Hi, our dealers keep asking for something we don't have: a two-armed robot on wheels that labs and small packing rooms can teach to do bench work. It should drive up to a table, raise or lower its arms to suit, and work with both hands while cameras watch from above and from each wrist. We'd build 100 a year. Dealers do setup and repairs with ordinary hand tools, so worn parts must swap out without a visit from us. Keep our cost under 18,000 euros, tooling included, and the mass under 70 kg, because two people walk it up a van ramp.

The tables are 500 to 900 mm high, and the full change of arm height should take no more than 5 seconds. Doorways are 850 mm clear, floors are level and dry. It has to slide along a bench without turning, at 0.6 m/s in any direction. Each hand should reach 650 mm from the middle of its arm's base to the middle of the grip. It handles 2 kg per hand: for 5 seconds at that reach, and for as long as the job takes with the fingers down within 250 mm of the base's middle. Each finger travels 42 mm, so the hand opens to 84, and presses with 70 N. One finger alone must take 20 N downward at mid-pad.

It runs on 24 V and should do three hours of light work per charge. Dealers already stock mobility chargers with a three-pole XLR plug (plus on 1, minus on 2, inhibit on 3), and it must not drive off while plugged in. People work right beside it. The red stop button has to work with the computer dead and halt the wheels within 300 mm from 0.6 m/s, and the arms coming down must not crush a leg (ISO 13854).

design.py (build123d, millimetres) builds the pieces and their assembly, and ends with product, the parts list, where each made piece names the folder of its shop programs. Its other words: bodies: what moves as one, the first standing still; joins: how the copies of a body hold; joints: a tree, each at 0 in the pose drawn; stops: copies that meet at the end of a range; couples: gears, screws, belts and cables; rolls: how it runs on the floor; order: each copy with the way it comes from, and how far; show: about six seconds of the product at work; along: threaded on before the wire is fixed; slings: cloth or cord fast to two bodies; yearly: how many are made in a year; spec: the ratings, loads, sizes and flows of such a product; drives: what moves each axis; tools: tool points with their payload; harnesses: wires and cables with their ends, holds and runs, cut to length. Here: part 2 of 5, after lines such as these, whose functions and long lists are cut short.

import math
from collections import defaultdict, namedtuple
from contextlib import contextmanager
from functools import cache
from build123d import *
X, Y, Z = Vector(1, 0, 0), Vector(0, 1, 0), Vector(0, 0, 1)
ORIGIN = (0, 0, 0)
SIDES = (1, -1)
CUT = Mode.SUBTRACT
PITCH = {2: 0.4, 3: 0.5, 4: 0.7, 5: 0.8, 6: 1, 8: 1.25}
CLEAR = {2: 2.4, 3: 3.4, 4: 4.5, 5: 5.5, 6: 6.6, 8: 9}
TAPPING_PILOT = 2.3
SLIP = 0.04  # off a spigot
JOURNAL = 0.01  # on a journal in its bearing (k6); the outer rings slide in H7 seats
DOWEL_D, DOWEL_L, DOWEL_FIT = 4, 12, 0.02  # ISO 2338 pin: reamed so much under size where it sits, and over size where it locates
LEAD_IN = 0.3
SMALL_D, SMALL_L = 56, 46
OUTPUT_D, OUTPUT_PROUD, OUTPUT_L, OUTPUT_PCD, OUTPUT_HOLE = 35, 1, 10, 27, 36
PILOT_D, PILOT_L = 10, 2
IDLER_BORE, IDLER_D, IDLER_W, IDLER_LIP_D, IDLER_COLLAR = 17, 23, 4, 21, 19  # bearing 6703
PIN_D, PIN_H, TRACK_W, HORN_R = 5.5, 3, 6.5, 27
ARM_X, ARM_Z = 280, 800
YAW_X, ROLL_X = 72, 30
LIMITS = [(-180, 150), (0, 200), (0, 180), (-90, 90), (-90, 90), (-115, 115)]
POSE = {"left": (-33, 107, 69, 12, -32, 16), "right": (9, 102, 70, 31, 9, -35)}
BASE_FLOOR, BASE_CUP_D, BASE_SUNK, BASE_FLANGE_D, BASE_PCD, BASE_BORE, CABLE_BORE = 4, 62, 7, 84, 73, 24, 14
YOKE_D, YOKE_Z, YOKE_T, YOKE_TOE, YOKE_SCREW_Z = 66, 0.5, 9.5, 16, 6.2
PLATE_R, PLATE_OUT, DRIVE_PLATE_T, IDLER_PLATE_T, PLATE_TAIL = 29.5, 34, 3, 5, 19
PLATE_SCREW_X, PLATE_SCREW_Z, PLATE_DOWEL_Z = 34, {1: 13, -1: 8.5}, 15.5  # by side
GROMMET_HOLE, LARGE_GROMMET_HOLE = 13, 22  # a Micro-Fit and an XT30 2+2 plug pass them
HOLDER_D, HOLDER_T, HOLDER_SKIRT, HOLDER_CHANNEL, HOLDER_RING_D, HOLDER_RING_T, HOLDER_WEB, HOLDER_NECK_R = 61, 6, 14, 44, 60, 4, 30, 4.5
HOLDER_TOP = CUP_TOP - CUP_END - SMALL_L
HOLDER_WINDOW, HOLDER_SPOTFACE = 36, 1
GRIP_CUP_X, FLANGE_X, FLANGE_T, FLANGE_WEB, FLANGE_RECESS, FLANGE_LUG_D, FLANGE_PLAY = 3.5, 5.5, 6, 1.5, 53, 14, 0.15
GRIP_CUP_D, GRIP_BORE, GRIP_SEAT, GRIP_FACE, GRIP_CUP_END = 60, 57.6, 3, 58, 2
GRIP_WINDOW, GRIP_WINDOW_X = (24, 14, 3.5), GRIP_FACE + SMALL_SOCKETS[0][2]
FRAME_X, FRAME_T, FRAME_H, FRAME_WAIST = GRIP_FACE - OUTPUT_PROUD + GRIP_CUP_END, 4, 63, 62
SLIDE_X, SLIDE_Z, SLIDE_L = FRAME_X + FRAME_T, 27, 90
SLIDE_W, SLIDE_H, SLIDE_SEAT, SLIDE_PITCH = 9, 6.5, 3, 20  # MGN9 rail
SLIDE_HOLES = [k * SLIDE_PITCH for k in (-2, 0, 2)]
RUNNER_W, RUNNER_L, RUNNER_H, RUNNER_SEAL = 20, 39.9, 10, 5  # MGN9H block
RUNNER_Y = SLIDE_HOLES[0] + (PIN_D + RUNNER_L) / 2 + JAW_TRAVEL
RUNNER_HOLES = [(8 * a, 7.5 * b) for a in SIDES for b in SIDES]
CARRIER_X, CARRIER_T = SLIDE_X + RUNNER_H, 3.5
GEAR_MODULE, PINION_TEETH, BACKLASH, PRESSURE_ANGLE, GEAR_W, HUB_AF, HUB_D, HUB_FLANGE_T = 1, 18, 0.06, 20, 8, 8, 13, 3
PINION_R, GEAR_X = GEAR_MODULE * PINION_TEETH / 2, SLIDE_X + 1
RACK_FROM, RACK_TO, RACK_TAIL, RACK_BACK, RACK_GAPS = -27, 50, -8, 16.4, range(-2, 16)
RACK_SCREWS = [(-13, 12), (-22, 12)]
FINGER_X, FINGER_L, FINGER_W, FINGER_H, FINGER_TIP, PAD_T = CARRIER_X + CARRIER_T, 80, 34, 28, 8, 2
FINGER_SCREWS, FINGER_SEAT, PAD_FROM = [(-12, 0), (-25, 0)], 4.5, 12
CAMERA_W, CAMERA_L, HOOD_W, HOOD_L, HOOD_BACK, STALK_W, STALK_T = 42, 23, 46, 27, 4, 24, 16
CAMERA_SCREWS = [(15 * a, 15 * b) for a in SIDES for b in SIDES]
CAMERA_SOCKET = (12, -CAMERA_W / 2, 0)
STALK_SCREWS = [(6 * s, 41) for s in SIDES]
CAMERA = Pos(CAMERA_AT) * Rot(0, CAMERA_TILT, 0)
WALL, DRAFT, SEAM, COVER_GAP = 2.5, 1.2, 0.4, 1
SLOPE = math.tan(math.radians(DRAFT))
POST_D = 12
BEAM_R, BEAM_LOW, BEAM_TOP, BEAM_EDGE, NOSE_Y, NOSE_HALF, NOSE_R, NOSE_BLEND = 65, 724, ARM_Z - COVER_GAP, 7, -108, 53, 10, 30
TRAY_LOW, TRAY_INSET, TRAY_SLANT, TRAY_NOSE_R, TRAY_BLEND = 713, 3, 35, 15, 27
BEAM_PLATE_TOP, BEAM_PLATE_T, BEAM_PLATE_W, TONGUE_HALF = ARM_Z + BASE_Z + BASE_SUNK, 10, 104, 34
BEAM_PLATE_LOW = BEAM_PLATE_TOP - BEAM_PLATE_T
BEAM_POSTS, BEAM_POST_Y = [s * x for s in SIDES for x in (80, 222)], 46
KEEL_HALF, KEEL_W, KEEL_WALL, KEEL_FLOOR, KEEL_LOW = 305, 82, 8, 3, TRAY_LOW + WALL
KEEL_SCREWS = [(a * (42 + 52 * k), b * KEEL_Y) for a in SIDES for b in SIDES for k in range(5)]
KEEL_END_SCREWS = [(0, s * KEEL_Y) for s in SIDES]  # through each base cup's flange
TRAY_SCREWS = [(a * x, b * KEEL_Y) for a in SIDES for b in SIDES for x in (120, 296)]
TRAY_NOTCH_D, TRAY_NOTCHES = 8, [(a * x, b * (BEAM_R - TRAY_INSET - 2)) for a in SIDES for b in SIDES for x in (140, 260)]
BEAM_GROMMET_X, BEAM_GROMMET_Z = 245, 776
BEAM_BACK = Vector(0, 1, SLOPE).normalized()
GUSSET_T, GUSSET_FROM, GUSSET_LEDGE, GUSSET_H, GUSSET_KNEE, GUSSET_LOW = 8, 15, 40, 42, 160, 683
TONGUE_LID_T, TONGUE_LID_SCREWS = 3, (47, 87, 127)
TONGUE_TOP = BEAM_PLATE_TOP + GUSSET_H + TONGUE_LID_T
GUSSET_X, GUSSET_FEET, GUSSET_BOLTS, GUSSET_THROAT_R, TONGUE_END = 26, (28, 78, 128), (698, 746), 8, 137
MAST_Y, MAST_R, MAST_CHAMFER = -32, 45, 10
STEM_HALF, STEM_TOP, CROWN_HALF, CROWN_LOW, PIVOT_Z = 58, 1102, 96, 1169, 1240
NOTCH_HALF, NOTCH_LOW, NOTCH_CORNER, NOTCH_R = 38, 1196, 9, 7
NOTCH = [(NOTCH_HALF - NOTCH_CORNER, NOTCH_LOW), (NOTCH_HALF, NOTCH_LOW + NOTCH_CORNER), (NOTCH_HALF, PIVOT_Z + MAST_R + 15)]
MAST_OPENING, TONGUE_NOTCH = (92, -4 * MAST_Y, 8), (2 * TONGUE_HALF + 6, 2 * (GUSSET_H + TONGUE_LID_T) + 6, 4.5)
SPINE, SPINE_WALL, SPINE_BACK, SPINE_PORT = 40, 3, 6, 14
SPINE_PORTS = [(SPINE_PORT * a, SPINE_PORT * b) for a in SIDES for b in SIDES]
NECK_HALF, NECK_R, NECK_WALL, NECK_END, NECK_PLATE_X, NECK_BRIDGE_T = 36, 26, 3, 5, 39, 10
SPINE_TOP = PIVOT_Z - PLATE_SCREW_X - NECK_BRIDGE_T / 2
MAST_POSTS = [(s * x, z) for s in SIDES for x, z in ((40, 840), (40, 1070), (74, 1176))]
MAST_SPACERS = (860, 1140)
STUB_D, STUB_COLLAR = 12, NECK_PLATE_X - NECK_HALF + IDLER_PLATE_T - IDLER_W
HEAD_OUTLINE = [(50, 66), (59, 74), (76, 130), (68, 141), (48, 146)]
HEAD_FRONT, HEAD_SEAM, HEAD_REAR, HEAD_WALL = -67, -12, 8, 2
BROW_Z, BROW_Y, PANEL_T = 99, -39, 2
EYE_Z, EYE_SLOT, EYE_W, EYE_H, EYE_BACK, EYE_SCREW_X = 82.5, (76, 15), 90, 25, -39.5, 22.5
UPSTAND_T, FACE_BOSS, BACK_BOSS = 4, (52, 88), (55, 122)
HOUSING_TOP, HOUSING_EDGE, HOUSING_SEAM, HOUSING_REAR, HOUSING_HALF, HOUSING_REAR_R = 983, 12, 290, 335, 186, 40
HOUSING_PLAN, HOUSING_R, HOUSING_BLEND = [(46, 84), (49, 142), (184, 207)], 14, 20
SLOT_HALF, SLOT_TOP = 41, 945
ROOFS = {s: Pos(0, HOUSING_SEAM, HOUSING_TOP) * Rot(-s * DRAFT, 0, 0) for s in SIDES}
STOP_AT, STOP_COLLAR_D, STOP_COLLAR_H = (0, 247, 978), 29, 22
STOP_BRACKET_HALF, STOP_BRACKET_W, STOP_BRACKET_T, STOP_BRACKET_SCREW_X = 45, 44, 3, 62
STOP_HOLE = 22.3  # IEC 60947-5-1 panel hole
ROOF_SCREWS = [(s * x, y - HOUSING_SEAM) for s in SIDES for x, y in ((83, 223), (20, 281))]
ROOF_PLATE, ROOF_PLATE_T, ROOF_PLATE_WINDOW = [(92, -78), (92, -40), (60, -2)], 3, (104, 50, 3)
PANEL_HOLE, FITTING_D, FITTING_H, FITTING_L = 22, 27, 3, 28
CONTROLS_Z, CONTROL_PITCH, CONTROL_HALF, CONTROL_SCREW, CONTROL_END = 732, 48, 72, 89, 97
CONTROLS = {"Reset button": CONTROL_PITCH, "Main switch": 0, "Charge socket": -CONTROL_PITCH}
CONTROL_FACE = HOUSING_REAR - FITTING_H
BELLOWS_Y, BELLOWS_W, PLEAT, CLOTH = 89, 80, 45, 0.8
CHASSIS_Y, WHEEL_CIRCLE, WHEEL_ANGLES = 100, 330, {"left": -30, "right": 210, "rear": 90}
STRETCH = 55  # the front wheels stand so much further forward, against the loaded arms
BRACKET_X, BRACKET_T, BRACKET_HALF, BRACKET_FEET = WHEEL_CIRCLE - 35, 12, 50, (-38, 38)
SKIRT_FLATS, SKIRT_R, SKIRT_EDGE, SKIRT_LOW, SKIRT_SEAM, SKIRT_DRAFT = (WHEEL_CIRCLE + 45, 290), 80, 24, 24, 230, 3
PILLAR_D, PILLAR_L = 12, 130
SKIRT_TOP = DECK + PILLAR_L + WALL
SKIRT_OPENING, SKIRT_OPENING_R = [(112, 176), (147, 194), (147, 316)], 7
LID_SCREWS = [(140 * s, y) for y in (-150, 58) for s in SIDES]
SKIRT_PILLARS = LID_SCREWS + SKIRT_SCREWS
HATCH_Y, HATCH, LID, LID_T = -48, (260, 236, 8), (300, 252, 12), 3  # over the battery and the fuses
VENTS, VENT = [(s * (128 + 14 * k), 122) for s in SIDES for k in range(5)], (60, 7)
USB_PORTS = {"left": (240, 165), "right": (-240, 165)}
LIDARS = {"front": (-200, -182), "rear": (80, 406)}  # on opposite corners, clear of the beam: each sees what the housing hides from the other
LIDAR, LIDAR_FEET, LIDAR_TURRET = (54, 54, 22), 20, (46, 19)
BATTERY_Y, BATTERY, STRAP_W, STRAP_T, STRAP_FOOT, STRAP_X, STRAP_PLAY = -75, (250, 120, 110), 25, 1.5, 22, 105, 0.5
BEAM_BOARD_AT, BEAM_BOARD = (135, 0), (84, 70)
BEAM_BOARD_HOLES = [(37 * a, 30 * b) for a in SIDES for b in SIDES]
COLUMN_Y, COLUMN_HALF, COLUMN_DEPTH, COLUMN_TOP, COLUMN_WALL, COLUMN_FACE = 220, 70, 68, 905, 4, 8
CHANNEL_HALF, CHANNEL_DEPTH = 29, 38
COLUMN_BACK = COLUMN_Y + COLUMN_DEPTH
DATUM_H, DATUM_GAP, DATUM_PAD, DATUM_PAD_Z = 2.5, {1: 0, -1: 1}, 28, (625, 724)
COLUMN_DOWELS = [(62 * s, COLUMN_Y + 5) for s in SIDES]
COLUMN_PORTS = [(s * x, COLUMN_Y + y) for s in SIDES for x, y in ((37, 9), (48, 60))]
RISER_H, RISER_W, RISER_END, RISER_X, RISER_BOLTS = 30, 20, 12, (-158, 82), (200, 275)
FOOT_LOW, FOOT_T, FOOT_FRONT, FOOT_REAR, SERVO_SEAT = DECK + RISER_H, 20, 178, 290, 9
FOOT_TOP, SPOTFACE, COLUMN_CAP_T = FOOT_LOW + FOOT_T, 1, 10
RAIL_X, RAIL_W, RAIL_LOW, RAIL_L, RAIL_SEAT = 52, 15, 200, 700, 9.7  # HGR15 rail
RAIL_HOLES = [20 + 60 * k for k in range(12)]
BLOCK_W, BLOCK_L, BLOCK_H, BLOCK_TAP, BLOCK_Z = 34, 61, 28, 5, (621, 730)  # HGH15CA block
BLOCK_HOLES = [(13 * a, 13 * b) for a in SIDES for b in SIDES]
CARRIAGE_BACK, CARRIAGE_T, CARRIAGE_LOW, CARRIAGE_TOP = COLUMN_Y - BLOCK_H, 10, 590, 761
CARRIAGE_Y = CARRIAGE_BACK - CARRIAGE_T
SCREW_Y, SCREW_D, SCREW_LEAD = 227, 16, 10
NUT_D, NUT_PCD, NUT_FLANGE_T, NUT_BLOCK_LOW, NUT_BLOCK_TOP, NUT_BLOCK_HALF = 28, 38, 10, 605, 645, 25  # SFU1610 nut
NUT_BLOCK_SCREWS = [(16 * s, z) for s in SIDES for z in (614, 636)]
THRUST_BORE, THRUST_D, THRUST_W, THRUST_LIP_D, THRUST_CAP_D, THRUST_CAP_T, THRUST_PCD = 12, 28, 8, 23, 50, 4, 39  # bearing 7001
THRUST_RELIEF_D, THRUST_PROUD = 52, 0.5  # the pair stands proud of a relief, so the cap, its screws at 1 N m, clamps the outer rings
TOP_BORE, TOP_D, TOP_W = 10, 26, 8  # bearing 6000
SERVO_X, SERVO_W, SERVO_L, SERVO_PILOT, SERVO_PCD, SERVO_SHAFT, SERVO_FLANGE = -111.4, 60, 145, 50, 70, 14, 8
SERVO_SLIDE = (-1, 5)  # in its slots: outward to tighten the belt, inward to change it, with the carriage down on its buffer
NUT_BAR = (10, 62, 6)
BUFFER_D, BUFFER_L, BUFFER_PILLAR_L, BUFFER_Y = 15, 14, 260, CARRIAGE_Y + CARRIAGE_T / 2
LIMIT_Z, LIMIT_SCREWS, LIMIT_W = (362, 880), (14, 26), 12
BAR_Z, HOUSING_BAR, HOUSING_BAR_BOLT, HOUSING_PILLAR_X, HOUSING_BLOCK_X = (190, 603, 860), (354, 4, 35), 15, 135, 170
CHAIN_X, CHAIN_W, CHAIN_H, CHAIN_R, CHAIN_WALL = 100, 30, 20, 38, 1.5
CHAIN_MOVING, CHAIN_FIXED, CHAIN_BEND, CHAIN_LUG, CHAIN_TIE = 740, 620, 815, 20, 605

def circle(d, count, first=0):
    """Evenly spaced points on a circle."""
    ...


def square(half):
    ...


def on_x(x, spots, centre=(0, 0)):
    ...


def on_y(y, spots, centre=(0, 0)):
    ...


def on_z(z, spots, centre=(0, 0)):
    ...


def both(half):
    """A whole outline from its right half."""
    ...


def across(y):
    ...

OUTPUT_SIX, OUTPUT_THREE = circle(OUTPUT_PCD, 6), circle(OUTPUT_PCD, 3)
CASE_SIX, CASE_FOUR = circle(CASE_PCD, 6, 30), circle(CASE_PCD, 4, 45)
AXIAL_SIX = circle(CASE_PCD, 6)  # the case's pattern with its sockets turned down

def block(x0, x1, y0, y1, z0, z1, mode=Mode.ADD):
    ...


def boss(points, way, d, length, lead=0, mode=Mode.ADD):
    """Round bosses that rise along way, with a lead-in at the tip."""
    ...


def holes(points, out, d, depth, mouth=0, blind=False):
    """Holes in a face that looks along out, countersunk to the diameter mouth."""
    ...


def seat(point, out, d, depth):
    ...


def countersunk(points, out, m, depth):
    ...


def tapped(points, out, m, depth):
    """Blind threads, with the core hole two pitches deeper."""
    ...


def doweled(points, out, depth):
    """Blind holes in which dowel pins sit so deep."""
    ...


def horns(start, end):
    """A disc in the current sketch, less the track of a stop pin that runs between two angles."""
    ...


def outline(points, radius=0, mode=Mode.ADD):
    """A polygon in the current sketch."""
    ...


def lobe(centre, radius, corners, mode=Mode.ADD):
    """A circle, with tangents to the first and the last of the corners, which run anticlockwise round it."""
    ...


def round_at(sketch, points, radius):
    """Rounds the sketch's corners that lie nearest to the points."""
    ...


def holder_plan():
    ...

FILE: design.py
def make_roll_holder():
    ring_x, ceiling = ROLL_X - OUTPUT_PROUD, HOLDER_TOP - HOLDER_T
    with BuildPart() as holder:
        extrude(Pos(0, 0, HOLDER_SKIRT) * holder_plan(), HOLDER_TOP - HOLDER_SKIRT)
        with BuildSketch(Plane.YZ.offset(ring_x - HOLDER_NECK_R)):  # the web's shoulders
            Circle(HOLDER_D)
            lobe((0, 0), HOLDER_RING_D / 2, [(s * HOLDER_WEB / 2, HOLDER_TOP) for s in SIDES], CUT)
        extrude(amount=HOLDER_D, mode=CUT)
        boss([(ring_x, 0, 0)], X, HOLDER_RING_D, HOLDER_RING_T)
        with BuildSketch(Plane.YZ.offset(ring_x)):  # saddle over the roll module
            Circle(SMALL_D / 2 + 0.2)
            RectangleRounded(HOLDER_CHANNEL + 11, 2 * ceiling, 6.5)
        extrude(amount=-HOLDER_D, mode=CUT)
        with BuildSketch(Plane.XY.offset(HOLDER_TOP)):  # way for the yaw module's lead
            Circle(HOLDER_WINDOW / 2)
            with Locations((-HOLDER_D / 4, 0)):
                SlotCenterToCenter(HOLDER_D / 2, CABLE_BORE)
        extrude(amount=-HOLDER_T, mode=CUT)
        holes(on_z(HOLDER_TOP, CASE_FOUR), Z, CLEAR[3], HOLDER_T)
        holes([(ring_x + HOLDER_RING_T, 0, 0)], X, OUTPUT_HOLE, HOLDER_RING_T)
        pin, *others = on_x(ring_x + HOLDER_RING_T, AXIAL_SIX)
        countersunk(others, X, 3, HOLDER_RING_T)
        holes([pin], X, CLEAR[3], HOLDER_RING_T)
        holes([pin], X, PIN_D + 0.2, HOLDER_SPOTFACE)
    return holder.part


def radial_screws(d):
    """Where the gripper cup is screwed to the tool flange: point and outward direction."""
    return [((FLANGE_X + FLANGE_T / 2, y, z), Vector(0, y, z).normalized()) for y, z in circle(d, 4)]


def make_tool_flange():
    with BuildPart() as flange:
        boss([ORIGIN], -X, PILOT_D - SLIP, PILOT_L, LEAD_IN)
        boss([ORIGIN], X, OUTPUT_D, GRIP_CUP_X)
        with BuildSketch(Plane.YZ.offset(GRIP_CUP_X)):
            horns(*LIMITS[5])
        extrude(amount=FLANGE_X - GRIP_CUP_X)
        boss([(FLANGE_X, 0, 0)], X, GRIP_BORE - FLANGE_PLAY, FLANGE_T, LEAD_IN)
        with BuildSketch(Plane.YZ.offset(FLANGE_X + FLANGE_WEB)) as recess:
            Circle(FLANGE_RECESS / 2)
            with PolarLocations(FLANGE_RECESS / 2, 4):
                Circle(FLANGE_LUG_D / 2, mode=CUT)
            fillet(recess.vertices(), 6.5)
        extrude(amount=FLANGE_T, mode=CUT)
        countersunk(on_x(FLANGE_X + FLANGE_WEB, OUTPUT_SIX), X, 3, FLANGE_X + FLANGE_WEB)
        for point, out in radial_screws(GRIP_BORE):
            tapped([point], out, 3, 5.6)
    return flange.part


def make_gripper_cup():
    with BuildPart() as cup:
        boss([(GRIP_CUP_X, 0, 0)], X, GRIP_CUP_D, FRAME_X - GRIP_CUP_X)
        seat((GRIP_CUP_X, 0, 0), -X, GRIP_BORE, FRAME_X - GRIP_CUP_END - GRIP_SEAT - GRIP_CUP_X)
        seat((FRAME_X - GRIP_CUP_END - GRIP_SEAT, 0, 0), -X, SMALL_D, GRIP_SEAT)
        holes([(FRAME_X, 0, 0)], X, OUTPUT_HOLE, GRIP_CUP_END)
        holes(on_x(FRAME_X, AXIAL_SIX), X, CLEAR[3], GRIP_CUP_END)
        for point, out in radial_screws(GRIP_CUP_D):
            holes([point], out, CLEAR[3], 3)
        with BuildSketch():  # window for the plug
            with Locations((GRIP_WINDOW_X, 0)):
                RectangleRounded(*GRIP_WINDOW, rotation=90)
        extrude(amount=-GRIP_CUP_D, mode=CUT)
    return cup.part


def make_gripper_frame():
    with BuildPart() as frame:
        with BuildSketch(Plane.YZ.offset(FRAME_X)) as face:
            RectangleRounded(SLIDE_L, FRAME_H, 2)
            with Locations((0, FRAME_H / 2)):
                RectangleRounded(STALK_W, 29, 3)
            round_at(face, [(s * STALK_W / 2, FRAME_H / 2) for s in SIDES], 3.5)
            with Locations(*[(s * (FRAME_WAIST + FRAME_H) / 2, 0) for s in SIDES]):
                RectangleRounded(FRAME_H, 2 * SLIDE_Z - SLIDE_W - 3, 6, mode=CUT)
        extrude(amount=FRAME_T)
        holes([(SLIDE_X, 0, 0)], X, OUTPUT_HOLE, FRAME_T)
        countersunk(on_x(SLIDE_X, AXIAL_SIX), X, 3, FRAME_T)
        holes(on_x(SLIDE_X, STALK_SCREWS), X, CLEAR[3], FRAME_T)
        for s in SIDES:
            holes([(SLIDE_X, y, s * SLIDE_Z) for y in SLIDE_HOLES], X, 3, FRAME_T)
    return frame.part


def make_pinion_hub():
    with BuildPart() as hub:
        boss([ORIGIN], -Z, PILOT_D - SLIP, PILOT_L, LEAD_IN)
        boss([ORIGIN], Z, OUTPUT_D, HUB_FLANGE_T)
        boss([ORIGIN], Z, HUB_D, GEAR_X - GRIP_FACE)
        with BuildSketch(Plane.XY.offset(GEAR_X - GRIP_FACE)):
            RegularPolygon((HUB_AF - 0.1) / 2, 6, major_radius=False)
        extrude(amount=GEAR_W)
        countersunk(on_z(HUB_FLANGE_T, OUTPUT_THREE), Z, 3, HUB_FLANGE_T)
    return hub.part


def make_pinion():
    pressure = math.radians(PRESSURE_ANGLE)
    base, root, tip = PINION_R * math.cos(pressure), PINION_R - 1.25 * GEAR_MODULE, PINION_R + GEAR_MODULE

    def flank(r, side):
        roll = math.acos(base / max(r, base))
        half = (math.pi * GEAR_MODULE / 2 - BACKLASH) / (2 * PINION_R) + math.tan(pressure) - pressure - math.tan(roll) + roll
        return r * math.cos(half), side * r * math.sin(half)

    with BuildSketch() as tooth:
        with BuildLine():
            for s in SIDES:
                Spline([flank(base + (tip - base) * (k / 5) ** 2, s) for k in range(6)])
            Polyline(flank(base, 1), flank(root - 0.3, 1), flank(root - 0.3, -1), flank(base, -1))
            ThreePointArc(flank(tip, -1), (tip, 0), flank(tip, 1))
        make_face()
    with BuildPart() as pinion:
        with BuildSketch():
            Circle(root)
            with PolarLocations(0, PINION_TEETH):
                add(tooth.sketch)
            RegularPolygon(HUB_AF / 2, 6, major_radius=False, mode=CUT)
        extrude(amount=GEAR_W, dir=Z)
    return pinion.part


def rack_blank():
    with BuildPart() as bar:
        block(GEAR_X, GEAR_X + GEAR_W, RACK_FROM, RACK_TO, PINION_R - GEAR_MODULE, RACK_BACK)
        block(GEAR_X, CARRIER_X, RACK_FROM, RACK_TAIL, PINION_R - GEAR_MODULE, RACK_BACK)
        holes(on_x(CARRIER_X, RACK_SCREWS), X, 3, RUNNER_H)
    return bar.part


def make_rack():
    lean, half = math.tan(math.radians(PRESSURE_ANGLE)), (math.pi * GEAR_MODULE / 2 + BACKLASH) / 2
    with BuildPart() as rack:
        add(rack_blank())
        with BuildSketch(Plane.YZ.offset(GEAR_X)):
            with Locations(*[(k * math.pi * GEAR_MODULE, PINION_R) for k in RACK_GAPS]):
                outline(both([(half - h * lean, h) for h in (-1.25 * GEAR_MODULE, 1.25 * GEAR_MODULE)]))
        extrude(amount=RUNNER_H, mode=CUT)
    return rack.part


def make_finger_carrier():
    low, top, end = SLIDE_Z - RUNNER_W / 2 - 2, SLIDE_Z + RUNNER_W / 2 + 2, RUNNER_Y + 13
    with BuildPart() as carrier:
        with BuildSketch(Plane.YZ.offset(CARRIER_X)):
            outline([(-FINGER_W, -FINGER_H / 2), (-PAD_T, -FINGER_H / 2), (-PAD_T, low), (end, low), (end, top),
                     (-PAD_T, top), (-FINGER_W, low)], 2)
        extrude(amount=CARRIER_T)
        countersunk(on_x(FINGER_X, RUNNER_HOLES, (RUNNER_Y, SLIDE_Z)), X, 3, CARRIER_T)
        countersunk(on_x(FINGER_X, RACK_SCREWS), X, 3, CARRIER_T)
        holes(on_x(FINGER_X, FINGER_SCREWS), X, 3, CARRIER_T)
    return carrier.part


def finger_half(x):
    """Half of the finger's height at x from its root."""
    return (FINGER_H + (FINGER_TIP - FINGER_H) * x / FINGER_L) / 2


def make_finger():
    with BuildPart() as finger:
        with BuildSketch():
            with BuildLine():
                Polyline((FINGER_SEAT, -FINGER_W), (0, -FINGER_W), (0, -PAD_T), (FINGER_L, -PAD_T), (FINGER_L, -5))
                Spline((FINGER_L, -5), (46, -12), (22, -21), (FINGER_SEAT, -FINGER_W))
            make_face()
        extrude(amount=FINGER_H, both=True)
        with BuildSketch(Plane.XZ):
            outline([(0, -finger_half(0)), (FINGER_L, -finger_half(FINGER_L)), (FINGER_L, finger_half(FINGER_L)), (0, finger_half(0))])
        extrude(amount=2 * FINGER_W, mode=Mode.INTERSECT)
        with BuildSketch(across(-7)):  # pocket in the flank
            outline([(FINGER_SEAT, -8), (58, -3.5), (58, 3.5), (FINGER_SEAT, 8)], 1)
        extrude(amount=FINGER_W, mode=CUT)
        holes(on_x(0, FINGER_SCREWS), -X, CLEAR[3], FINGER_SEAT)
    return finger.part


def make_grip_pad():
    with BuildPart() as pad:
        with BuildSketch():
            outline([(x, s * finger_half(x)) for x, s in ((PAD_FROM, -1), (FINGER_L, -1), (FINGER_L, 1), (PAD_FROM, 1))], 1)
        extrude(amount=PAD_T)
    return pad.part


def make_camera_bracket():
    def side_view(x, z):
        p = (CAMERA * Pos(x, 0, z)).position
        return p.X, p.Z

    with BuildPart() as hood:
        with BuildSketch(Plane.YZ):
            RectangleRounded(HOOD_W, HOOD_W, 4)
        extrude(amount=HOOD_L)
        chamfer(hood.faces().sort_by(Axis.X)[0].edges(), 0.8)
        with BuildSketch(Plane.YZ.offset(HOOD_BACK)):
            RectangleRounded(CAMERA_W + 0.6, CAMERA_W + 0.6, 3)
        extrude(amount=HOOD_L, mode=CUT)
        holes(on_x(0, CAMERA_SCREWS), -X, CLEAR[2], HOOD_BACK)
        holes(on_x(0, CAMERA_SCREWS), -X, 4.4, HOOD_BACK / 2)
        block(CAMERA_SOCKET[0] - 7, CAMERA_SOCKET[0] + 7, -HOOD_W, 0, -5, 5, CUT)
    with BuildPart() as bracket:
        with BuildSketch(Plane.XZ):
            outline([side_view(0, 1 - HOOD_W / 2), side_view(0, -88), (FRAME_X, 24), (FRAME_X, 46), side_view(STALK_T, -54),
                     side_view(STALK_T, 1 - HOOD_W / 2)])
        extrude(amount=STALK_W / 2, both=True)
        with BuildSketch(Plane.XZ):  # channel in the stalk's front
            outline([side_view(3, -26), side_view(3, -72), side_view(STALK_T - 4, -72), side_view(STALK_T - 4, -54), side_view(STALK_T + 1, -50),
                     side_view(STALK_T + 1, -26)])
        extrude(amount=STALK_W / 2 - 3.5, both=True, mode=CUT)
        with BuildSketch(Plane(CAMERA * Plane.YZ.location)):  # slot and hole in its back
            with Locations((0, -58)):
                SlotOverall(28, 7, rotation=90)
            with Locations((0, -37)):
                Circle(2)
        extrude(amount=4, both=True, mode=CUT)
        boss([ORIGIN], X, GRIP_CUP_D + 0.6, FRAME_X, mode=CUT)
        add(CAMERA * hood.part)
        holes(on_x(FRAME_X, STALK_SCREWS), X, TAPPING_PILOT, 11)
    return bracket.part


# Formed covers: each form is the cover's outside and the hollow of its tool


def beam_plan(inset, corner=NOSE_R, blend=NOSE_BLEND):
    with BuildSketch() as plan:
        SlotCenterToCenter(2 * ARM_X, 2 * (BEAM_R - inset))
        outline(both([(NOSE_HALF - inset, NOSE_Y + inset), (NOSE_HALF - inset, 0)]))
        round_at(plan, both([(NOSE_HALF - inset, inset - BEAM_R)]), blend + inset)
        round_at(plan, both([(NOSE_HALF - inset, NOSE_Y + inset)]), corner - inset)
    return plan.sketch


def beam_form(inset=0, past=0):
    with BuildPart() as form:
        extrude(Pos(0, 0, BEAM_LOW - past) * beam_plan(inset - past * SLOPE), BEAM_TOP - inset - BEAM_LOW + past, taper=DRAFT)
        fillet(form.faces().sort_by(Axis.Z)[-1].edges(), BEAM_EDGE - inset)
    return form.part


def on_beam_back(x, z):
    return x, BEAM_R - (z - BEAM_LOW) * SLOPE, z


BEAM_GROMMETS = {arm: on_beam_back(s * BEAM_GROMMET_X, BEAM_GROMMET_Z) for arm, s in zip(POSE, SIDES)}

def beam_shell(side):
    with BuildPart() as shell:
        add(beam_form())
        add(beam_form(WALL, 1), mode=CUT)
        holes([(s * ARM_X, 0, BEAM_TOP) for s in SIDES], Z, YOKE_D - 3, WALL)
        if side < 0:
            with BuildSketch(Plane.XY.offset(BEAM_TOP)):  # opening under the mast
                RectangleRounded(*MAST_OPENING)
            extrude(amount=-WALL, mode=CUT)
        else:
            with BuildSketch(across(BEAM_R - 2 * BEAM_EDGE)):  # notch for the carriage's tongue
                with Locations((0, BEAM_PLATE_TOP)):
                    RectangleRounded(*TONGUE_NOTCH)
            extrude(amount=BEAM_R, dir=Y, mode=CUT)
            holes(BEAM_GROMMETS.values(), BEAM_BACK, LARGE_GROMMET_HOLE, WALL + 1)
        split(bisect_by=Plane(ORIGIN, z_dir=side * Y).offset(SEAM))
    return shell.part


def make_beam_front_shell():
    return beam_shell(-1)


def make_beam_rear_shell():
    return beam_shell(1)


def tray_form(inset=0, past=0):
    slant = math.radians(TRAY_SLANT)
    with BuildPart() as form:
        plan = beam_plan(TRAY_INSET + inset / math.cos(slant) - past * math.tan(slant), TRAY_NOSE_R, TRAY_BLEND)
        extrude(Pos(0, 0, BEAM_LOW + past) * Rot(0, 180, 0) * plan, BEAM_LOW + past - TRAY_LOW - inset, taper=TRAY_SLANT)
        fillet(form.faces().sort_by(Axis.Z)[0].edges(), BEAM_EDGE - inset)
    return form.part


def make_beam_tray():
    with BuildPart() as tray:
        add(tray_form())
        add(tray_form(WALL, 1), mode=CUT)
        holes(on_z(TRAY_LOW, TRAY_SCREWS), -Z, CLEAR[4], WALL)
        boss(on_z(TRAY_LOW, TRAY_NOTCHES), Z, TRAY_NOTCH_D, BEAM_LOW - TRAY_LOW, mode=CUT)
    return tray.part


def mast_form(inset=0, past=0):
    """The front half, about the mast's own middle plane."""
    nip = inset * math.tan(math.pi / 8)
    flank = MAST_R - MAST_CHAMFER - nip
    kink = inset * math.tan(math.atan2(CROWN_HALF - STEM_HALF, CROWN_LOW - STEM_TOP) / 2)

    def section(half, z, *side):
        side = side or [(half - inset + (flank + past) * SLOPE, past), (half - inset, -flank)]
        return Face(Wire.make_polygon(on_z(z, both([*side, (half - MAST_CHAMFER - nip, inset - MAST_R)]))))

    pivot, edge = Axis((0, 0, PIVOT_Z), -X), CROWN_HALF - inset
    crown = section(CROWN_HALF, PIVOT_Z, (edge + 2, 0), (edge + 2, 2 - flank))
    with BuildPart() as form:
        revolve(crown, pivot, 90)
        if past:
            extrude(crown.rotate(pivot, 90), past, dir=Y)
        for s in SIDES:
            split(bisect_by=Plane((s * edge, -flank, 0), z_dir=(-s, SLOPE, 0)))
        loft([section(STEM_HALF, BEAM_TOP + COVER_GAP - past), section(STEM_HALF, STEM_TOP + kink), section(CROWN_HALF, CROWN_LOW + kink),
              section(CROWN_HALF, PIVOT_Z)], ruled=True)
    return form.part


def mast_shell():
    with BuildPart() as shell:
        add(mast_form())
        add(mast_form(WALL, 1), mode=CUT)
        with BuildSketch(Plane.XZ):
            outline(both(NOTCH), NOTCH_R)
        extrude(amount=2 * MAST_R, both=True, mode=CUT)
        split(bisect_by=Plane.XZ.offset(SEAM))
    return shell.part


def make_mast_front_shell():
    return mast_shell()


def make_mast_rear_shell():
    with BuildPart() as shell:
        add(mast_shell())
        holes(on_y(-MAST_R, MAST_POSTS), -Y, CLEAR[3], WALL)
        holes([(0, -MAST_R, z) for z in MAST_SPACERS], -Y, CLEAR[4], WALL)
    return shell.part


def housing_form(side, inset=0, past=0):
    """The front (-1) or rear (1) part of the lift housing, which widens toward the seam."""
    far = (HOUSING_HALF + 60 * SLOPE, HOUSING_SEAM - side * 60)
    with BuildSketch(Plane.XY.offset(SKIRT_TOP + COVER_GAP - past)) as plan:
        if side < 0:
            outline(both([*HOUSING_PLAN, far]))
            round_at(plan, both(HOUSING_PLAN[::2]), HOUSING_R)
            round_at(plan, both(HOUSING_PLAN[1:2]), HOUSING_BLEND)
        else:
            corner = (HOUSING_HALF - (HOUSING_REAR - HOUSING_SEAM) * SLOPE, HOUSING_REAR)
            outline(both([far, corner]))
            round_at(plan, both([corner]), HOUSING_REAR_R)
        if inset:
            offset(amount=-inset)
    with BuildPart() as form:
        extrude(plan.sketch, HOUSING_TOP, dir=Z)
        split(bisect_by=Plane(ROOFS[side]).offset(-inset), keep=Keep.BOTTOM)
        fillet(form.faces().sort_by(Axis.Z)[-1].edges().sort_by(Axis(ORIGIN, side * Y))[1:], HOUSING_EDGE - inset)
        split(bisect_by=Plane((0, HOUSING_SEAM, 0), z_dir=side * Y).offset(SEAM - past))
    return form.part


def make_housing_front():
    with BuildPart() as shell:
        add(housing_form(-1))
        add(housing_form(-1, WALL, 1), mode=CUT)
        with BuildSketch(across(HOUSING_PLAN[0][1])):
            RectangleRounded(2 * SLOT_HALF, 2 * SLOT_TOP, 4)
        extrude(amount=HOUSING_R, dir=Y, mode=CUT)
        holes([(*STOP_AT[:2], HOUSING_TOP)], Z, STOP_COLLAR_D + 2 * COVER_GAP, 2 * WALL)
        roof = Plane(ROOFS[-1])
        holes([roof.from_local_coords(p) for p in ROOF_SCREWS], roof.z_dir, CLEAR[4], 2 * WALL)
    return shell.part


def make_roof_plate():
    """It stiffens the roof round the stop button, where the palm lands."""
    with BuildPart() as plate:
        with BuildSketch():
            outline(both(ROOF_PLATE), 4)
            with Locations((0, STOP_AT[1] - HOUSING_SEAM)):
                RectangleRounded(*ROOF_PLATE_WINDOW, mode=CUT)
        extrude(amount=-ROOF_PLATE_T)
        holes(on_z(0, ROOF_SCREWS), Z, 4, ROOF_PLATE_T)
    return plate.part


HOUSING_PILLARS = [(s * HOUSING_PILLAR_X, z) for s in SIDES for z in BAR_Z]


def make_housing_back():
    with BuildPart() as shell:
        add(housing_form(1))
        add(housing_form(1, WALL, 1), mode=CUT)
        holes(on_y(HOUSING_REAR, HOUSING_PILLARS), Y, CLEAR[5], WALL)
        holes([(0, HOUSING_REAR, CONTROLS_Z + z) for z in CONTROLS.values()], Y, FITTING_D + 2 * COVER_GAP, WALL)
    return shell.part


def chassis_plan(flats, radius):
    """A hexagon with one flat at each wheel and one between each two, its front half drawn forward."""
    at, between, cos = flats[0] - radius, flats[1] - radius, math.cos(math.radians(30))
    flank = (at + between) / (2 * cos)
    with BuildSketch() as plan:
        with Locations((0, CHASSIS_Y)):
            outline(both([((at - between / 2) / cos, -between - STRETCH), (flank, between - at - STRETCH), (flank, between - at),
                          ((between - at / 2) / cos, at)]))
        offset(amount=radius)
    return plan.sketch


def skirt_form(inset=0, past=0):
    less = inset - past * math.tan(math.radians(SKIRT_DRAFT))
    with BuildPart() as form:
        plan = chassis_plan([flat - less for flat in SKIRT_FLATS], SKIRT_R - less)
        extrude(Pos(0, 0, SKIRT_LOW - past) * plan, SKIRT_TOP - inset - SKIRT_LOW + past, taper=SKIRT_DRAFT)
        fillet(form.faces().sort_by(Axis.Z)[-1].edges(), SKIRT_EDGE - inset)
    return form.part


def skirt(side):
    with BuildPart() as shell:
        add(skirt_form())
        add(skirt_form(WALL, 1), mode=CUT)
        with BuildSketch(Plane.XY.offset(SKIRT_TOP)):
            outline(both(SKIRT_OPENING), SKIRT_OPENING_R)
            with Locations(*VENTS):
                SlotOverall(*VENT, rotation=90)
            with Locations((0, HATCH_Y)):
                RectangleRounded(*HATCH)
        extrude(amount=-WALL, mode=CUT)
        holes(on_z(SKIRT_TOP, SKIRT_PILLARS), Z, CLEAR[5], WALL)
        holes(on_z(SKIRT_TOP, [*USB_PORTS.values(), *LIDARS.values()]), Z, STOP_HOLE, WALL)
        for centre in LIDARS.values():
            holes(on_z(SKIRT_TOP, square(LIDAR_FEET)[::3], centre), Z, CLEAR[4], WALL)
        split(bisect_by=Plane((0, SKIRT_SEAM, 0), z_dir=side * Y).offset(SEAM))
    return shell.part


def make_skirt_front():
    return skirt(-1)


def make_skirt_rear():
    return skirt(1)


def make_battery_lid():
    with BuildPart() as lid:
        with BuildSketch():
            with Locations((0, HATCH_Y)):
                RectangleRounded(*LID)
        extrude(amount=LID_T)
        holes(on_z(LID_T, LID_SCREWS), Z, CLEAR[5], LID_T)
    return lid.part


BEAM_POST_L, MAST_POST_L = BEAM_TOP - WALL - BEAM_PLATE_TOP, 2 * (MAST_R - WALL)


def post(length):
    with BuildPart() as rod:
        boss([ORIGIN], Z, POST_D, length)
        holes([ORIGIN], -Z, TAPPING_PILOT, 13)
    return rod.part


def make_beam_post():
    return post(BEAM_POST_L)


def make_mast_post():
    return post(MAST_POST_L)


def make_housing_block():
    def wall(y):
        return HOUSING_HALF - WALL - (HOUSING_SEAM - y) * (HOUSING_HALF + 60 * SLOPE - HOUSING_PLAN[2][0]) / (HOUSING_SEAM + 60 - HOUSING_PLAN[2][1]) - 0.1, y

    with BuildPart() as lug:
        with BuildSketch():
            outline([(HOUSING_BLOCK_X - 6, COLUMN_BACK), (HOUSING_BLOCK_X - 6, COLUMN_BACK - 14), (HOUSING_HALF - 7, COLUMN_BACK - 30),
                     wall(COLUMN_BACK - 30), wall(COLUMN_BACK)])
        extrude(amount=8, both=True)
        holes([(HOUSING_BLOCK_X, COLUMN_BACK, 0)], Y, TAPPING_PILOT, 11)
    return lug.part


def make_bellows_seat():
    with BuildPart() as channel:
        block(-TONGUE_HALF, TONGUE_HALF, BELLOWS_Y + 10, BELLOWS_Y + PLEAT, SLOT_TOP - 2, HOUSING_TOP)
        split(bisect_by=Plane(ROOFS[-1]).offset(-WALL), keep=Keep.BOTTOM)
        block(2 - TONGUE_HALF, TONGUE_HALF - 2, BELLOWS_Y + 12, BELLOWS_Y + PLEAT, SLOT_TOP, HOUSING_TOP - 8.5, CUT)
    return channel.part


# The head: the tilt axis is x, the face looks along -y


def head_section(inset=0, above=0):
    with BuildSketch() as section:
        outline(both(HEAD_OUTLINE), 8)
        if inset:
            offset(amount=-inset)
        if above:
            split(bisect_by=Plane((0, above, 0), z_dir=Y))
    return section.sketch


def make_head_shell():
    with BuildPart() as shell:
        extrude(across(HEAD_SEAM) * head_section(), HEAD_SEAM - HEAD_FRONT)
        extrude(across(HEAD_SEAM) * head_section(HEAD_WALL), HEAD_SEAM - HEAD_FRONT - HEAD_WALL, mode=CUT)
        extrude(across(BROW_Y + HEAD_WALL) * head_section(1, BROW_Z - HEAD_WALL), BROW_Y + HEAD_WALL - HEAD_FRONT)
        extrude(across(BROW_Y) * head_section(HEAD_WALL, BROW_Z), BROW_Y - HEAD_FRONT, mode=CUT)
        with BuildSketch(across(HEAD_FRONT + HEAD_WALL)):
            with Locations((0, EYE_Z)):
                RectangleRounded(*EYE_SLOT, 4)
        extrude(amount=HEAD_WALL, mode=CUT)
        boss(on_y(HEAD_FRONT + HEAD_WALL, both([FACE_BOSS])), Y, 8, EYE_BACK - HEAD_FRONT - HEAD_WALL)
        boss(on_y(BROW_Y + HEAD_WALL, both([BACK_BOSS])), Y, 8, HEAD_REAR - BROW_Y - 2 * HEAD_WALL)
        holes(on_y(EYE_BACK, both([FACE_BOSS])) + on_y(HEAD_REAR - HEAD_WALL, both([BACK_BOSS])), Y, TAPPING_PILOT, 13)
        block(-NECK_HALF - 0.4, NECK_HALF + 0.4, EYE_BACK - 0.4, HEAD_SEAM, 0, HEAD_OUTLINE[0][1] + HEAD_WALL, CUT)
    return shell.part


def make_head_back():
    with BuildPart() as back:
        extrude(across(HEAD_REAR) * head_section(), HEAD_REAR - HEAD_SEAM)
        fillet(back.faces().sort_by(Axis.Y)[-1].edges(), HEAD_WALL)
        chamfer(back.faces().sort_by(Axis.Y)[0].edges(), 0.6)
        extrude(across(HEAD_REAR - HEAD_WALL) * head_section(HEAD_WALL), HEAD_REAR - HEAD_SEAM, mode=CUT)
        holes(on_y(HEAD_REAR, both([BACK_BOSS])), Y, CLEAR[3], HEAD_WALL)
        block(-NECK_HALF - 0.4, NECK_HALF + 0.4, HEAD_SEAM, HEAD_REAR - 3.6, 0, HEAD_OUTLINE[0][1] + HEAD_WALL, CUT)
    return back.part


def make_face_panel():
    with BuildPart() as panel:
        extrude(head_section(HEAD_WALL + 0.5, BROW_Z + 0.5), PANEL_T)
    return panel.part


def make_neck():
    chin, nape, output = HEAD_OUTLINE[0][1], HEAD_REAR - 4, NECK_PLATE_X + DRIVE_PLATE_T - OUTPUT_PROUD
    with BuildSketch(Plane.YZ) as room:
        lobe((0, 0), NECK_R - NECK_WALL, [(nape - NECK_WALL, chin - 4), (nape - NECK_WALL, chin + 4),
                                          (EYE_BACK + UPSTAND_T, chin + 4), (EYE_BACK + UPSTAND_T, chin - 4)])
        outline([(0, 0), (-NECK_R, -1.2 * NECK_R), (2 * NECK_R, -2 * NECK_R), (2 * NECK_R, 0)])  # mouth for the camera lead
    with BuildPart() as neck:
        with BuildSketch(Plane.YZ):
            lobe((0, 0), NECK_R, [(nape, chin - 3), (nape, chin + 3), (EYE_BACK, chin + 3), (EYE_BACK, chin - 3)])
        extrude(amount=NECK_HALF, both=True)
        extrude(room.sketch, NECK_HALF - NECK_END, both=True, mode=CUT)
        with BuildSketch(across(EYE_BACK + UPSTAND_T)):  # upstand for camera and shell
            outline(both([(NECK_HALF, chin + 3), (FACE_BOSS[0] + 5, FACE_BOSS[1] - 3), (FACE_BOSS[0] + 5, FACE_BOSS[1] + 6)]))
        extrude(amount=UPSTAND_T)
        block(-9, 9, EYE_BACK, EYE_BACK + UPSTAND_T, EYE_Z - 6, EYE_Z + 6, CUT)
        holes(on_y(EYE_BACK, both([FACE_BOSS, (EYE_SCREW_X, EYE_Z)])), -Y, CLEAR[3], UPSTAND_T)
        boss([(NECK_HALF, 0, 0)], X, OUTPUT_D - 1, output - NECK_HALF)
        holes(on_x(output, OUTPUT_THREE), X, CLEAR[3], output)
        holes(on_x(-NECK_HALF, OUTPUT_THREE), -X, 7, NECK_END)
        seat((-NECK_HALF, 0, 0), -X, STUB_D, NECK_END)
    return neck.part


def make_neck_stub():
    with BuildPart() as stub:
        boss([ORIGIN], -Z, STUB_D - 0.1, NECK_END, LEAD_IN)
        boss([ORIGIN], Z, IDLER_COLLAR, STUB_COLLAR)
        boss([(0, 0, STUB_COLLAR)], Z, IDLER_BORE + JOURNAL, IDLER_W, LEAD_IN)
    return stub.part


def make_neck_bridge():
    with BuildPart() as bridge:
        block(-NECK_PLATE_X, NECK_PLATE_X, -SPINE / 2, SPINE / 2, 0, NECK_BRIDGE_T)
        holes(on_z(NECK_BRIDGE_T, SPINE_PORTS), Z, CLEAR[5], NECK_BRIDGE_T)
        holes(on_z(NECK_BRIDGE_T, SPINE_PORTS), Z, 9.5, NECK_BRIDGE_T / 2)
        for s in SIDES:
            tapped([(s * NECK_PLATE_X, k * PLATE_SCREW_Z[-s], NECK_BRIDGE_T / 2) for k in SIDES], s * X, 3, 7)
    return bridge.part


def spine_section():
    with BuildSketch() as void:
        with Locations((0, (SPINE_WALL - SPINE_BACK) / 2)):
            Rectangle(SPINE - 2 * SPINE_WALL, SPINE - SPINE_WALL - SPINE_BACK)
        with Locations(*square(SPINE / 2)):
            RectangleRounded(SPINE - 2 * SPINE_PORT + 10, SPINE - 2 * SPINE_PORT + 10, 5, mode=CUT)
    with BuildSketch() as section:
        RectangleRounded(SPINE, SPINE, 3)
        add(void.sketch, mode=CUT)
        with Locations(*SPINE_PORTS):
            Circle((5 - PITCH[5]) / 2, mode=CUT)
    return section.sketch


def make_mast_spine():
    with BuildPart() as spine:
        extrude(Pos(0, 0, BEAM_PLATE_TOP) * spine_section(), SPINE_TOP - BEAM_PLATE_TOP)
        holes(on_z(SPINE_TOP, SPINE_PORTS), Z, 5, 14)
        holes(on_z(BEAM_PLATE_TOP, SPINE_PORTS), -Z, 5, 14)
        holes([(0, SPINE / 2, z) for z in MAST_SPACERS], Y, 4, SPINE_BACK)
    return spine.part


# Carriage and lift


def at_both_arms(spots):
    return [(s * ARM_X + x, y) for s in SIDES for x, y in spots]


def make_beam_plate():
    with BuildPart() as plate:
        with BuildSketch(Plane.XY.offset(BEAM_PLATE_LOW)) as plan:
            SlotCenterToCenter(2 * ARM_X, BEAM_PLATE_W)
            outline(both([(TONGUE_HALF, 0), (TONGUE_HALF, TONGUE_END)]))
            round_at(plan, both([(TONGUE_HALF, BEAM_PLATE_W / 2)]), 6)
            with Locations(*both([(ARM_X, 0)])):
                Circle((BASE_CUP_D + 0.5) / 2, mode=CUT)
        extrude(amount=BEAM_PLATE_T)
        for spots, d in ((at_both_arms(circle(BASE_PCD, 4, 45)), 5),
                         ([(x, MAST_Y + y) for x, y in SPINE_PORTS], CLEAR[5]),
                         ([(x, s * BEAM_POST_Y) for x in BEAM_POSTS for s in SIDES], CLEAR[3]),
                         (KEEL_SCREWS + at_both_arms(KEEL_END_SCREWS), CLEAR[4])):
            holes(on_z(BEAM_PLATE_TOP, spots), Z, d, BEAM_PLATE_T)
        countersunk(on_z(BEAM_PLATE_LOW, both([(GUSSET_X, y) for y in GUSSET_FEET])), -Z, 5, BEAM_PLATE_T)
        holes(on_z(BEAM_PLATE_TOP, BEAM_BOARD_HOLES, BEAM_BOARD_AT), Z, 3, BEAM_PLATE_T)
    return plate.part


def keel_section():
    with BuildSketch() as section:
        inner = (KEEL_W / 2 - KEEL_WALL, KEEL_LOW + KEEL_FLOOR)
        outline(both([inner, (inner[0], BEAM_PLATE_LOW), (KEEL_W / 2, BEAM_PLATE_LOW), (KEEL_W / 2, KEEL_LOW)]))
        round_at(section, both([inner]), 2)
    return section.sketch


def make_beam_keel():
    with BuildPart() as keel:
        extrude(Plane.YZ * keel_section(), KEEL_HALF, both=True)
        tapped(on_z(BEAM_PLATE_LOW, KEEL_SCREWS + at_both_arms(KEEL_END_SCREWS)), Z, 4, 12.5)
        tapped(on_z(KEEL_LOW, TRAY_SCREWS), -Z, 4, 9)
    return keel.part


TONGUE_LID_SPOTS = both([(GUSSET_X, y) for y in TONGUE_LID_SCREWS])


def make_tongue_lid():
    with BuildPart() as lid:
        with BuildSketch(Plane.XY.offset(TONGUE_TOP)):
            outline(both([(TONGUE_HALF, GUSSET_LEDGE), (TONGUE_HALF, BELLOWS_Y + PLEAT)]), 2)
        extrude(amount=-TONGUE_LID_T)
        countersunk(on_z(TONGUE_TOP, TONGUE_LID_SPOTS), Z, 4, TONGUE_LID_T)
    return lid.part


def make_gusset():
    """Its leg reaches down the carriage plate, behind the beam plate's tongue."""
    ledge, throat = BEAM_PLATE_TOP + GUSSET_H, (TONGUE_END + GUSSET_THROAT_R, BEAM_PLATE_TOP)
    with BuildPart() as gusset:
        with BuildSketch(Plane.YZ) as side:
            outline([(GUSSET_FROM, BEAM_PLATE_TOP), throat, (throat[0], BEAM_LOW), (GUSSET_KNEE, GUSSET_LOW), (CARRIAGE_Y, GUSSET_LOW),
                     (CARRIAGE_Y, CARRIAGE_TOP), (GUSSET_KNEE, ledge), (GUSSET_LEDGE, ledge), (GUSSET_FROM, BEAM_PLATE_TOP + 14)])
            round_at(side, [throat], GUSSET_THROAT_R)
        extrude(amount=GUSSET_T / 2, both=True)
        tapped([(0, y, BEAM_PLATE_TOP) for y in GUSSET_FEET], -Z, 5, 12)
        tapped([(0, CARRIAGE_Y, z) for z in GUSSET_BOLTS], Y, 5, 12)
        tapped([(0, y, ledge) for y in TONGUE_LID_SCREWS], Z, 4, 10.5)
    return gusset.part


CARRIAGE_SCREWS = [(s * RAIL_X + x, level + z) for s in SIDES for level in BLOCK_Z for x, z in BLOCK_HOLES]


def chain_screws(end):
    return [(CHAIN_X + 9 * s, end - CHAIN_LUG / 2) for s in SIDES]


def make_carriage_plate():
    wing, flag = CHAIN_X + CHAIN_W / 2, -COLUMN_HALF - LIMIT_W - 4  # one side takes the chain, the other covers the limit switches' faces
    with BuildPart() as plate:
        with BuildSketch(across(CARRIAGE_BACK)):
            outline([(flag, CARRIAGE_LOW), (wing, CARRIAGE_LOW), (wing, CARRIAGE_TOP), (flag, CARRIAGE_TOP)], 6)
        extrude(amount=CARRIAGE_T)
        for z in DATUM_PAD_Z:  # datum for the left blocks and the nut block
            block(NUT_BLOCK_HALF, RAIL_X - BLOCK_W / 2, CARRIAGE_BACK, CARRIAGE_BACK + DATUM_H, z - DATUM_PAD / 2, z + DATUM_PAD / 2)
        holes(on_y(CARRIAGE_Y, CARRIAGE_SCREWS), -Y, CLEAR[4], CARRIAGE_T)
        holes(on_y(CARRIAGE_Y, NUT_BLOCK_SCREWS + both([(GUSSET_X, z) for z in GUSSET_BOLTS])), -Y, CLEAR[5], CARRIAGE_T)
        holes(on_y(CARRIAGE_Y, chain_screws(CHAIN_MOVING)), -Y, 3, CARRIAGE_T)
    return plate.part


def make_nut_block():
    with BuildPart() as nut_block:
        with BuildSketch(Plane.XY.offset(NUT_BLOCK_LOW)):
            outline(both([(NUT_BLOCK_HALF, CARRIAGE_BACK - SCREW_Y), (NUT_BLOCK_HALF, 21)]), 0.5)
        extrude(amount=NUT_BLOCK_TOP - NUT_BLOCK_LOW)
        seat((0, 0, NUT_BLOCK_TOP), Z, NUT_D, NUT_BLOCK_TOP - NUT_BLOCK_LOW)
        tapped(on_z(NUT_BLOCK_TOP, circle(NUT_PCD, 4, 45)), Z, 5, 12)
        tapped(on_y(CARRIAGE_BACK - SCREW_Y, NUT_BLOCK_SCREWS), -Y, 5, 12)
    return nut_block.part


def column_section():
    front, floor, back = COLUMN_Y, COLUMN_Y + CHANNEL_DEPTH, COLUMN_BACK - COLUMN_WALL
    with BuildSketch() as voids:
        for s in SIDES:
            inner, outer = s * (CHANNEL_HALF + COLUMN_WALL), s * (COLUMN_HALF - COLUMN_WALL)
            outline([(inner, front + COLUMN_FACE), (outer, front + COLUMN_FACE), (outer, back), (inner, back)], 2)
        outline(both([(CHANNEL_HALF, floor + COLUMN_WALL), (CHANNEL_HALF, back)]), 2)
        with Locations(*COLUMN_PORTS):
            Circle(7.5, mode=CUT)
        with Locations(*COLUMN_DOWELS):
            Circle(6, mode=CUT)
    with BuildSketch() as section:
        outline(both([(CHANNEL_HALF, floor), (CHANNEL_HALF, front - DATUM_H), (COLUMN_HALF, front - DATUM_H), (COLUMN_HALF, COLUMN_BACK)]), 2)
        add(voids.sketch, mode=CUT)
        with Locations(*COLUMN_PORTS):
            Circle((8 - PITCH[8]) / 2, mode=CUT)
    return section.sketch


def rail_shoulder(side):
    return side * (RAIL_X - RAIL_W / 2 - DATUM_GAP[side])


def make_column():
    with BuildPart() as column:
        extrude(Pos(0, 0, FOOT_TOP) * column_section(), COLUMN_TOP - FOOT_TOP)
        for s in SIDES:  # rail seats
            block(rail_shoulder(s), s * COLUMN_HALF, COLUMN_Y - DATUM_H, COLUMN_Y, FOOT_TOP, COLUMN_TOP, CUT)
        for level, out in ((FOOT_TOP, -Z), (COLUMN_TOP, Z)):
            holes(on_z(level, COLUMN_PORTS), out, 8, 23)
            doweled(on_z(level, COLUMN_DOWELS), out, DOWEL_L / 2)
        holes([(s * RAIL_X, COLUMN_Y, RAIL_LOW + z) for s in SIDES for z in RAIL_HOLES], -Y, 4, COLUMN_FACE)
        holes([(s * HOUSING_BAR_BOLT, COLUMN_BACK, z) for s in SIDES for z in BAR_Z], Y, 4, COLUMN_WALL)
        holes([(0, COLUMN_BACK, CONTROLS_Z + s * CONTROL_SCREW) for s in SIDES], Y, 4, COLUMN_WALL)
        holes([(-COLUMN_HALF, COLUMN_Y + y, z) for y in LIMIT_SCREWS for z in LIMIT_Z], -X, 3, COLUMN_WALL)
    return column.part


RISER_SPOTS = [(x, y) for x in RISER_X for y in RISER_BOLTS]

def make_column_foot():
    left, right = RISER_X[0] - RISER_W / 2, RISER_X[1] + RISER_W / 2
    with BuildPart() as foot:
        with BuildSketch(Plane.XY.offset(FOOT_LOW)):
            outline([(left, FOOT_FRONT), (right, FOOT_FRONT), (right, FOOT_REAR), (left, FOOT_REAR)], 4)
        extrude(amount=FOOT_T)
        block(left, -COLUMN_HALF - 5, FOOT_FRONT, FOOT_REAR, FOOT_LOW + SERVO_SEAT, FOOT_TOP, CUT)
        holes([(0, SCREW_Y, FOOT_TOP)], Z, THRUST_RELIEF_D, THRUST_PROUD)
        seat((0, SCREW_Y, FOOT_TOP - THRUST_PROUD), Z, THRUST_D, 2 * THRUST_W - THRUST_PROUD)
        holes([(0, SCREW_Y, FOOT_TOP)], Z, THRUST_LIP_D, FOOT_T)
        tapped(on_z(FOOT_TOP - THRUST_PROUD, circle(THRUST_PCD, 4, 45), (0, SCREW_Y)), Z, 4, 10)
        with BuildSketch(Plane.XY.offset(FOOT_LOW)):
            with Locations((SERVO_X + sum(SERVO_SLIDE) / 2, SCREW_Y)):
                for spots, width in (([(0, 0)], SERVO_PILOT + 0.2), (circle(SERVO_PCD, 4, 45), CLEAR[5])):
                    with Locations(*spots):
                        SlotCenterToCenter(SERVO_SLIDE[1] - SERVO_SLIDE[0], width)
        extrude(amount=SERVO_SEAT, mode=CUT)
        holes(on_z(FOOT_TOP, COLUMN_PORTS), Z, CLEAR[8], FOOT_T)
        holes(on_z(FOOT_TOP, COLUMN_DOWELS), Z, DOWEL_D + DOWEL_FIT, FOOT_T)
        holes(on_z(FOOT_LOW, COLUMN_PORTS), -Z, 14, FOOT_T / 2)
        holes(on_z(FOOT_TOP, RISER_SPOTS), Z, CLEAR[6], FOOT_T)
        holes(on_z(FOOT_TOP, RISER_SPOTS[2:]), Z, 11, SPOTFACE)
        holes([(0, BUFFER_Y, FOOT_TOP)], Z, CLEAR[5], FOOT_T)
        holes([(0, BUFFER_Y, FOOT_LOW)], -Z, 9.5, FOOT_T / 2)
    return foot.part


SERVO_BOLT = circle(SERVO_PCD, 4, 45)[0][0]


def make_nut_bar():
    """It takes two of the servo's screws, so that the belt is tightened from above with one key."""
    wide, length, thick = NUT_BAR
    with BuildPart() as bar:
        block(-wide / 2, wide / 2, -length / 2, length / 2, -thick, 0)
        holes([(0, s * SERVO_BOLT, 0) for s in SIDES], Z, 5, thick)
    return bar.part


def make_foot_riser():
    with BuildPart() as riser:
        block(-RISER_W / 2, RISER_W / 2, RISER_BOLTS[0] - RISER_END, RISER_BOLTS[1] + RISER_END, 0, RISER_H)
        holes([(0, y, RISER_H) for y in RISER_BOLTS], Z, CLEAR[6], RISER_H)
    return riser.part


def make_bearing_cap():
    with BuildPart() as cap:
        boss([ORIGIN], Z, THRUST_CAP_D, THRUST_CAP_T)
        holes([ORIGIN], -Z, THRUST_LIP_D, THRUST_CAP_T)
        holes(on_z(0, circle(THRUST_PCD, 4, 45)), -Z, CLEAR[4], THRUST_CAP_T)
    return cap.part


STOP_BRACKET_H, STOP_BRACKET_SCREWS = STOP_AT[2] - STOP_BRACKET_T - COLUMN_TOP - COLUMN_CAP_T, both([(STOP_BRACKET_SCREW_X, 0)])


def make_column_cap():
    top = COLUMN_TOP + COLUMN_CAP_T
    with BuildPart() as cap:
        with BuildSketch(Plane.XY.offset(COLUMN_TOP)):
            outline(both([(14, FOOT_FRONT), (COLUMN_HALF, COLUMN_Y - RAIL_W), (COLUMN_HALF, COLUMN_BACK)]), 4)
        extrude(amount=COLUMN_CAP_T)
        seat((0, SCREW_Y, COLUMN_TOP), -Z, TOP_D, TOP_W + 1)
        holes([(0, SCREW_Y, top)], Z, TOP_D - 4, COLUMN_CAP_T)
        holes(on_z(top, COLUMN_PORTS), Z, CLEAR[8], COLUMN_CAP_T)
        holes(on_z(COLUMN_TOP, COLUMN_DOWELS), -Z, DOWEL_D + DOWEL_FIT, COLUMN_CAP_T)
        holes([(0, BUFFER_Y, top), *on_z(top, STOP_BRACKET_SCREWS, STOP_AT)], Z, 5, COLUMN_CAP_T)
    return cap.part


def hat(plane, half, high, end, width, t):
    """A strip bent to a hat, so wide and high inside, with its feet reaching out to end."""
    with BuildSketch(plane) as side:
        outline(both([(half, high), (half, 0), (end, 0), (end, t), (half + t, t), (half + t, high + t)]))
        round_at(side, both([(half, 0), (half + t, high + t)]), 2 * t)
        round_at(side, both([(half, high), (half + t, t)]), t)
    extrude(side.sketch, width / 2, both=True)


def make_stop_bracket():
    """It carries the stop button from the column cap, clear of the housing's roof."""
    with BuildPart() as bracket:
        hat(Plane.XZ, STOP_BRACKET_HALF, STOP_BRACKET_H, COLUMN_HALF, STOP_BRACKET_W, STOP_BRACKET_T)
        holes([(0, 0, STOP_BRACKET_H)], -Z, STOP_HOLE, STOP_BRACKET_T)
        holes(on_z(0, STOP_BRACKET_SCREWS), -Z, CLEAR[5], STOP_BRACKET_T)
    return bracket.part


CONTROL_BRACKET_H = CONTROL_FACE - STOP_BRACKET_T - COLUMN_BACK


def make_control_bracket():
    """It carries the controls from the column's back, so that the housing's back comes off without a lead."""
    with BuildPart() as bracket:
        hat(Plane.XZ, CONTROL_HALF, CONTROL_BRACKET_H, CONTROL_END, STOP_BRACKET_W, STOP_BRACKET_T)
        holes([(x, 0, CONTROL_BRACKET_H) for x in CONTROLS.values()], -Z, STOP_HOLE, STOP_BRACKET_T)
        holes(on_z(0, both([(CONTROL_SCREW, 0)])), -Z, CLEAR[4], STOP_BRACKET_T)
    return bracket.part


def make_housing_bar():
    length, thick, high = HOUSING_BAR
    with BuildPart() as bar:
        block(-length / 2, length / 2, 0, thick, -high / 2, high / 2)
        for x, m in ((HOUSING_BAR_BOLT, 4), (HOUSING_PILLAR_X, 5), (HOUSING_BLOCK_X, 3)):
            holes(on_y(0, both([(x, 0)])), -Y, CLEAR[m], thick)
        holes(on_y(0, chain_screws(CHAIN_FIXED - BAR_Z[1])), -Y, 3, thick)
    return bar.part


HOUSING_PILLAR_L = HOUSING_REAR - WALL - COLUMN_BACK - HOUSING_BAR[1]


def pillar(length, d=PILLAR_D):
    with BuildPart() as rod:
        boss([ORIGIN], Z, d, length)
        tapped([ORIGIN], -Z, 5, 12)
        tapped([(0, 0, length)], Z, 5, 12)
    return rod.part


def make_pillar():
    return pillar(PILLAR_L)


def make_housing_pillar():
    return pillar(HOUSING_PILLAR_L)


def make_buffer_pillar():
    return pillar(BUFFER_PILLAR_L, BUFFER_D)


# Chassis


def wheel_frame(name):
    """On the floor under the chassis' centre line, with x along that wheel's axle."""
    return Pos(0, CHASSIS_Y if name == "rear" else CHASSIS_Y - STRETCH, 0) * Rot(0, 0, WHEEL_ANGLES[name])


BRACKET_SCREWS = [(BRACKET_X + BRACKET_T / 2, y) for y in BRACKET_FEET]
STRAP_SCREW_Y = BATTERY[1] / 2 + STRAP_FOOT - 7
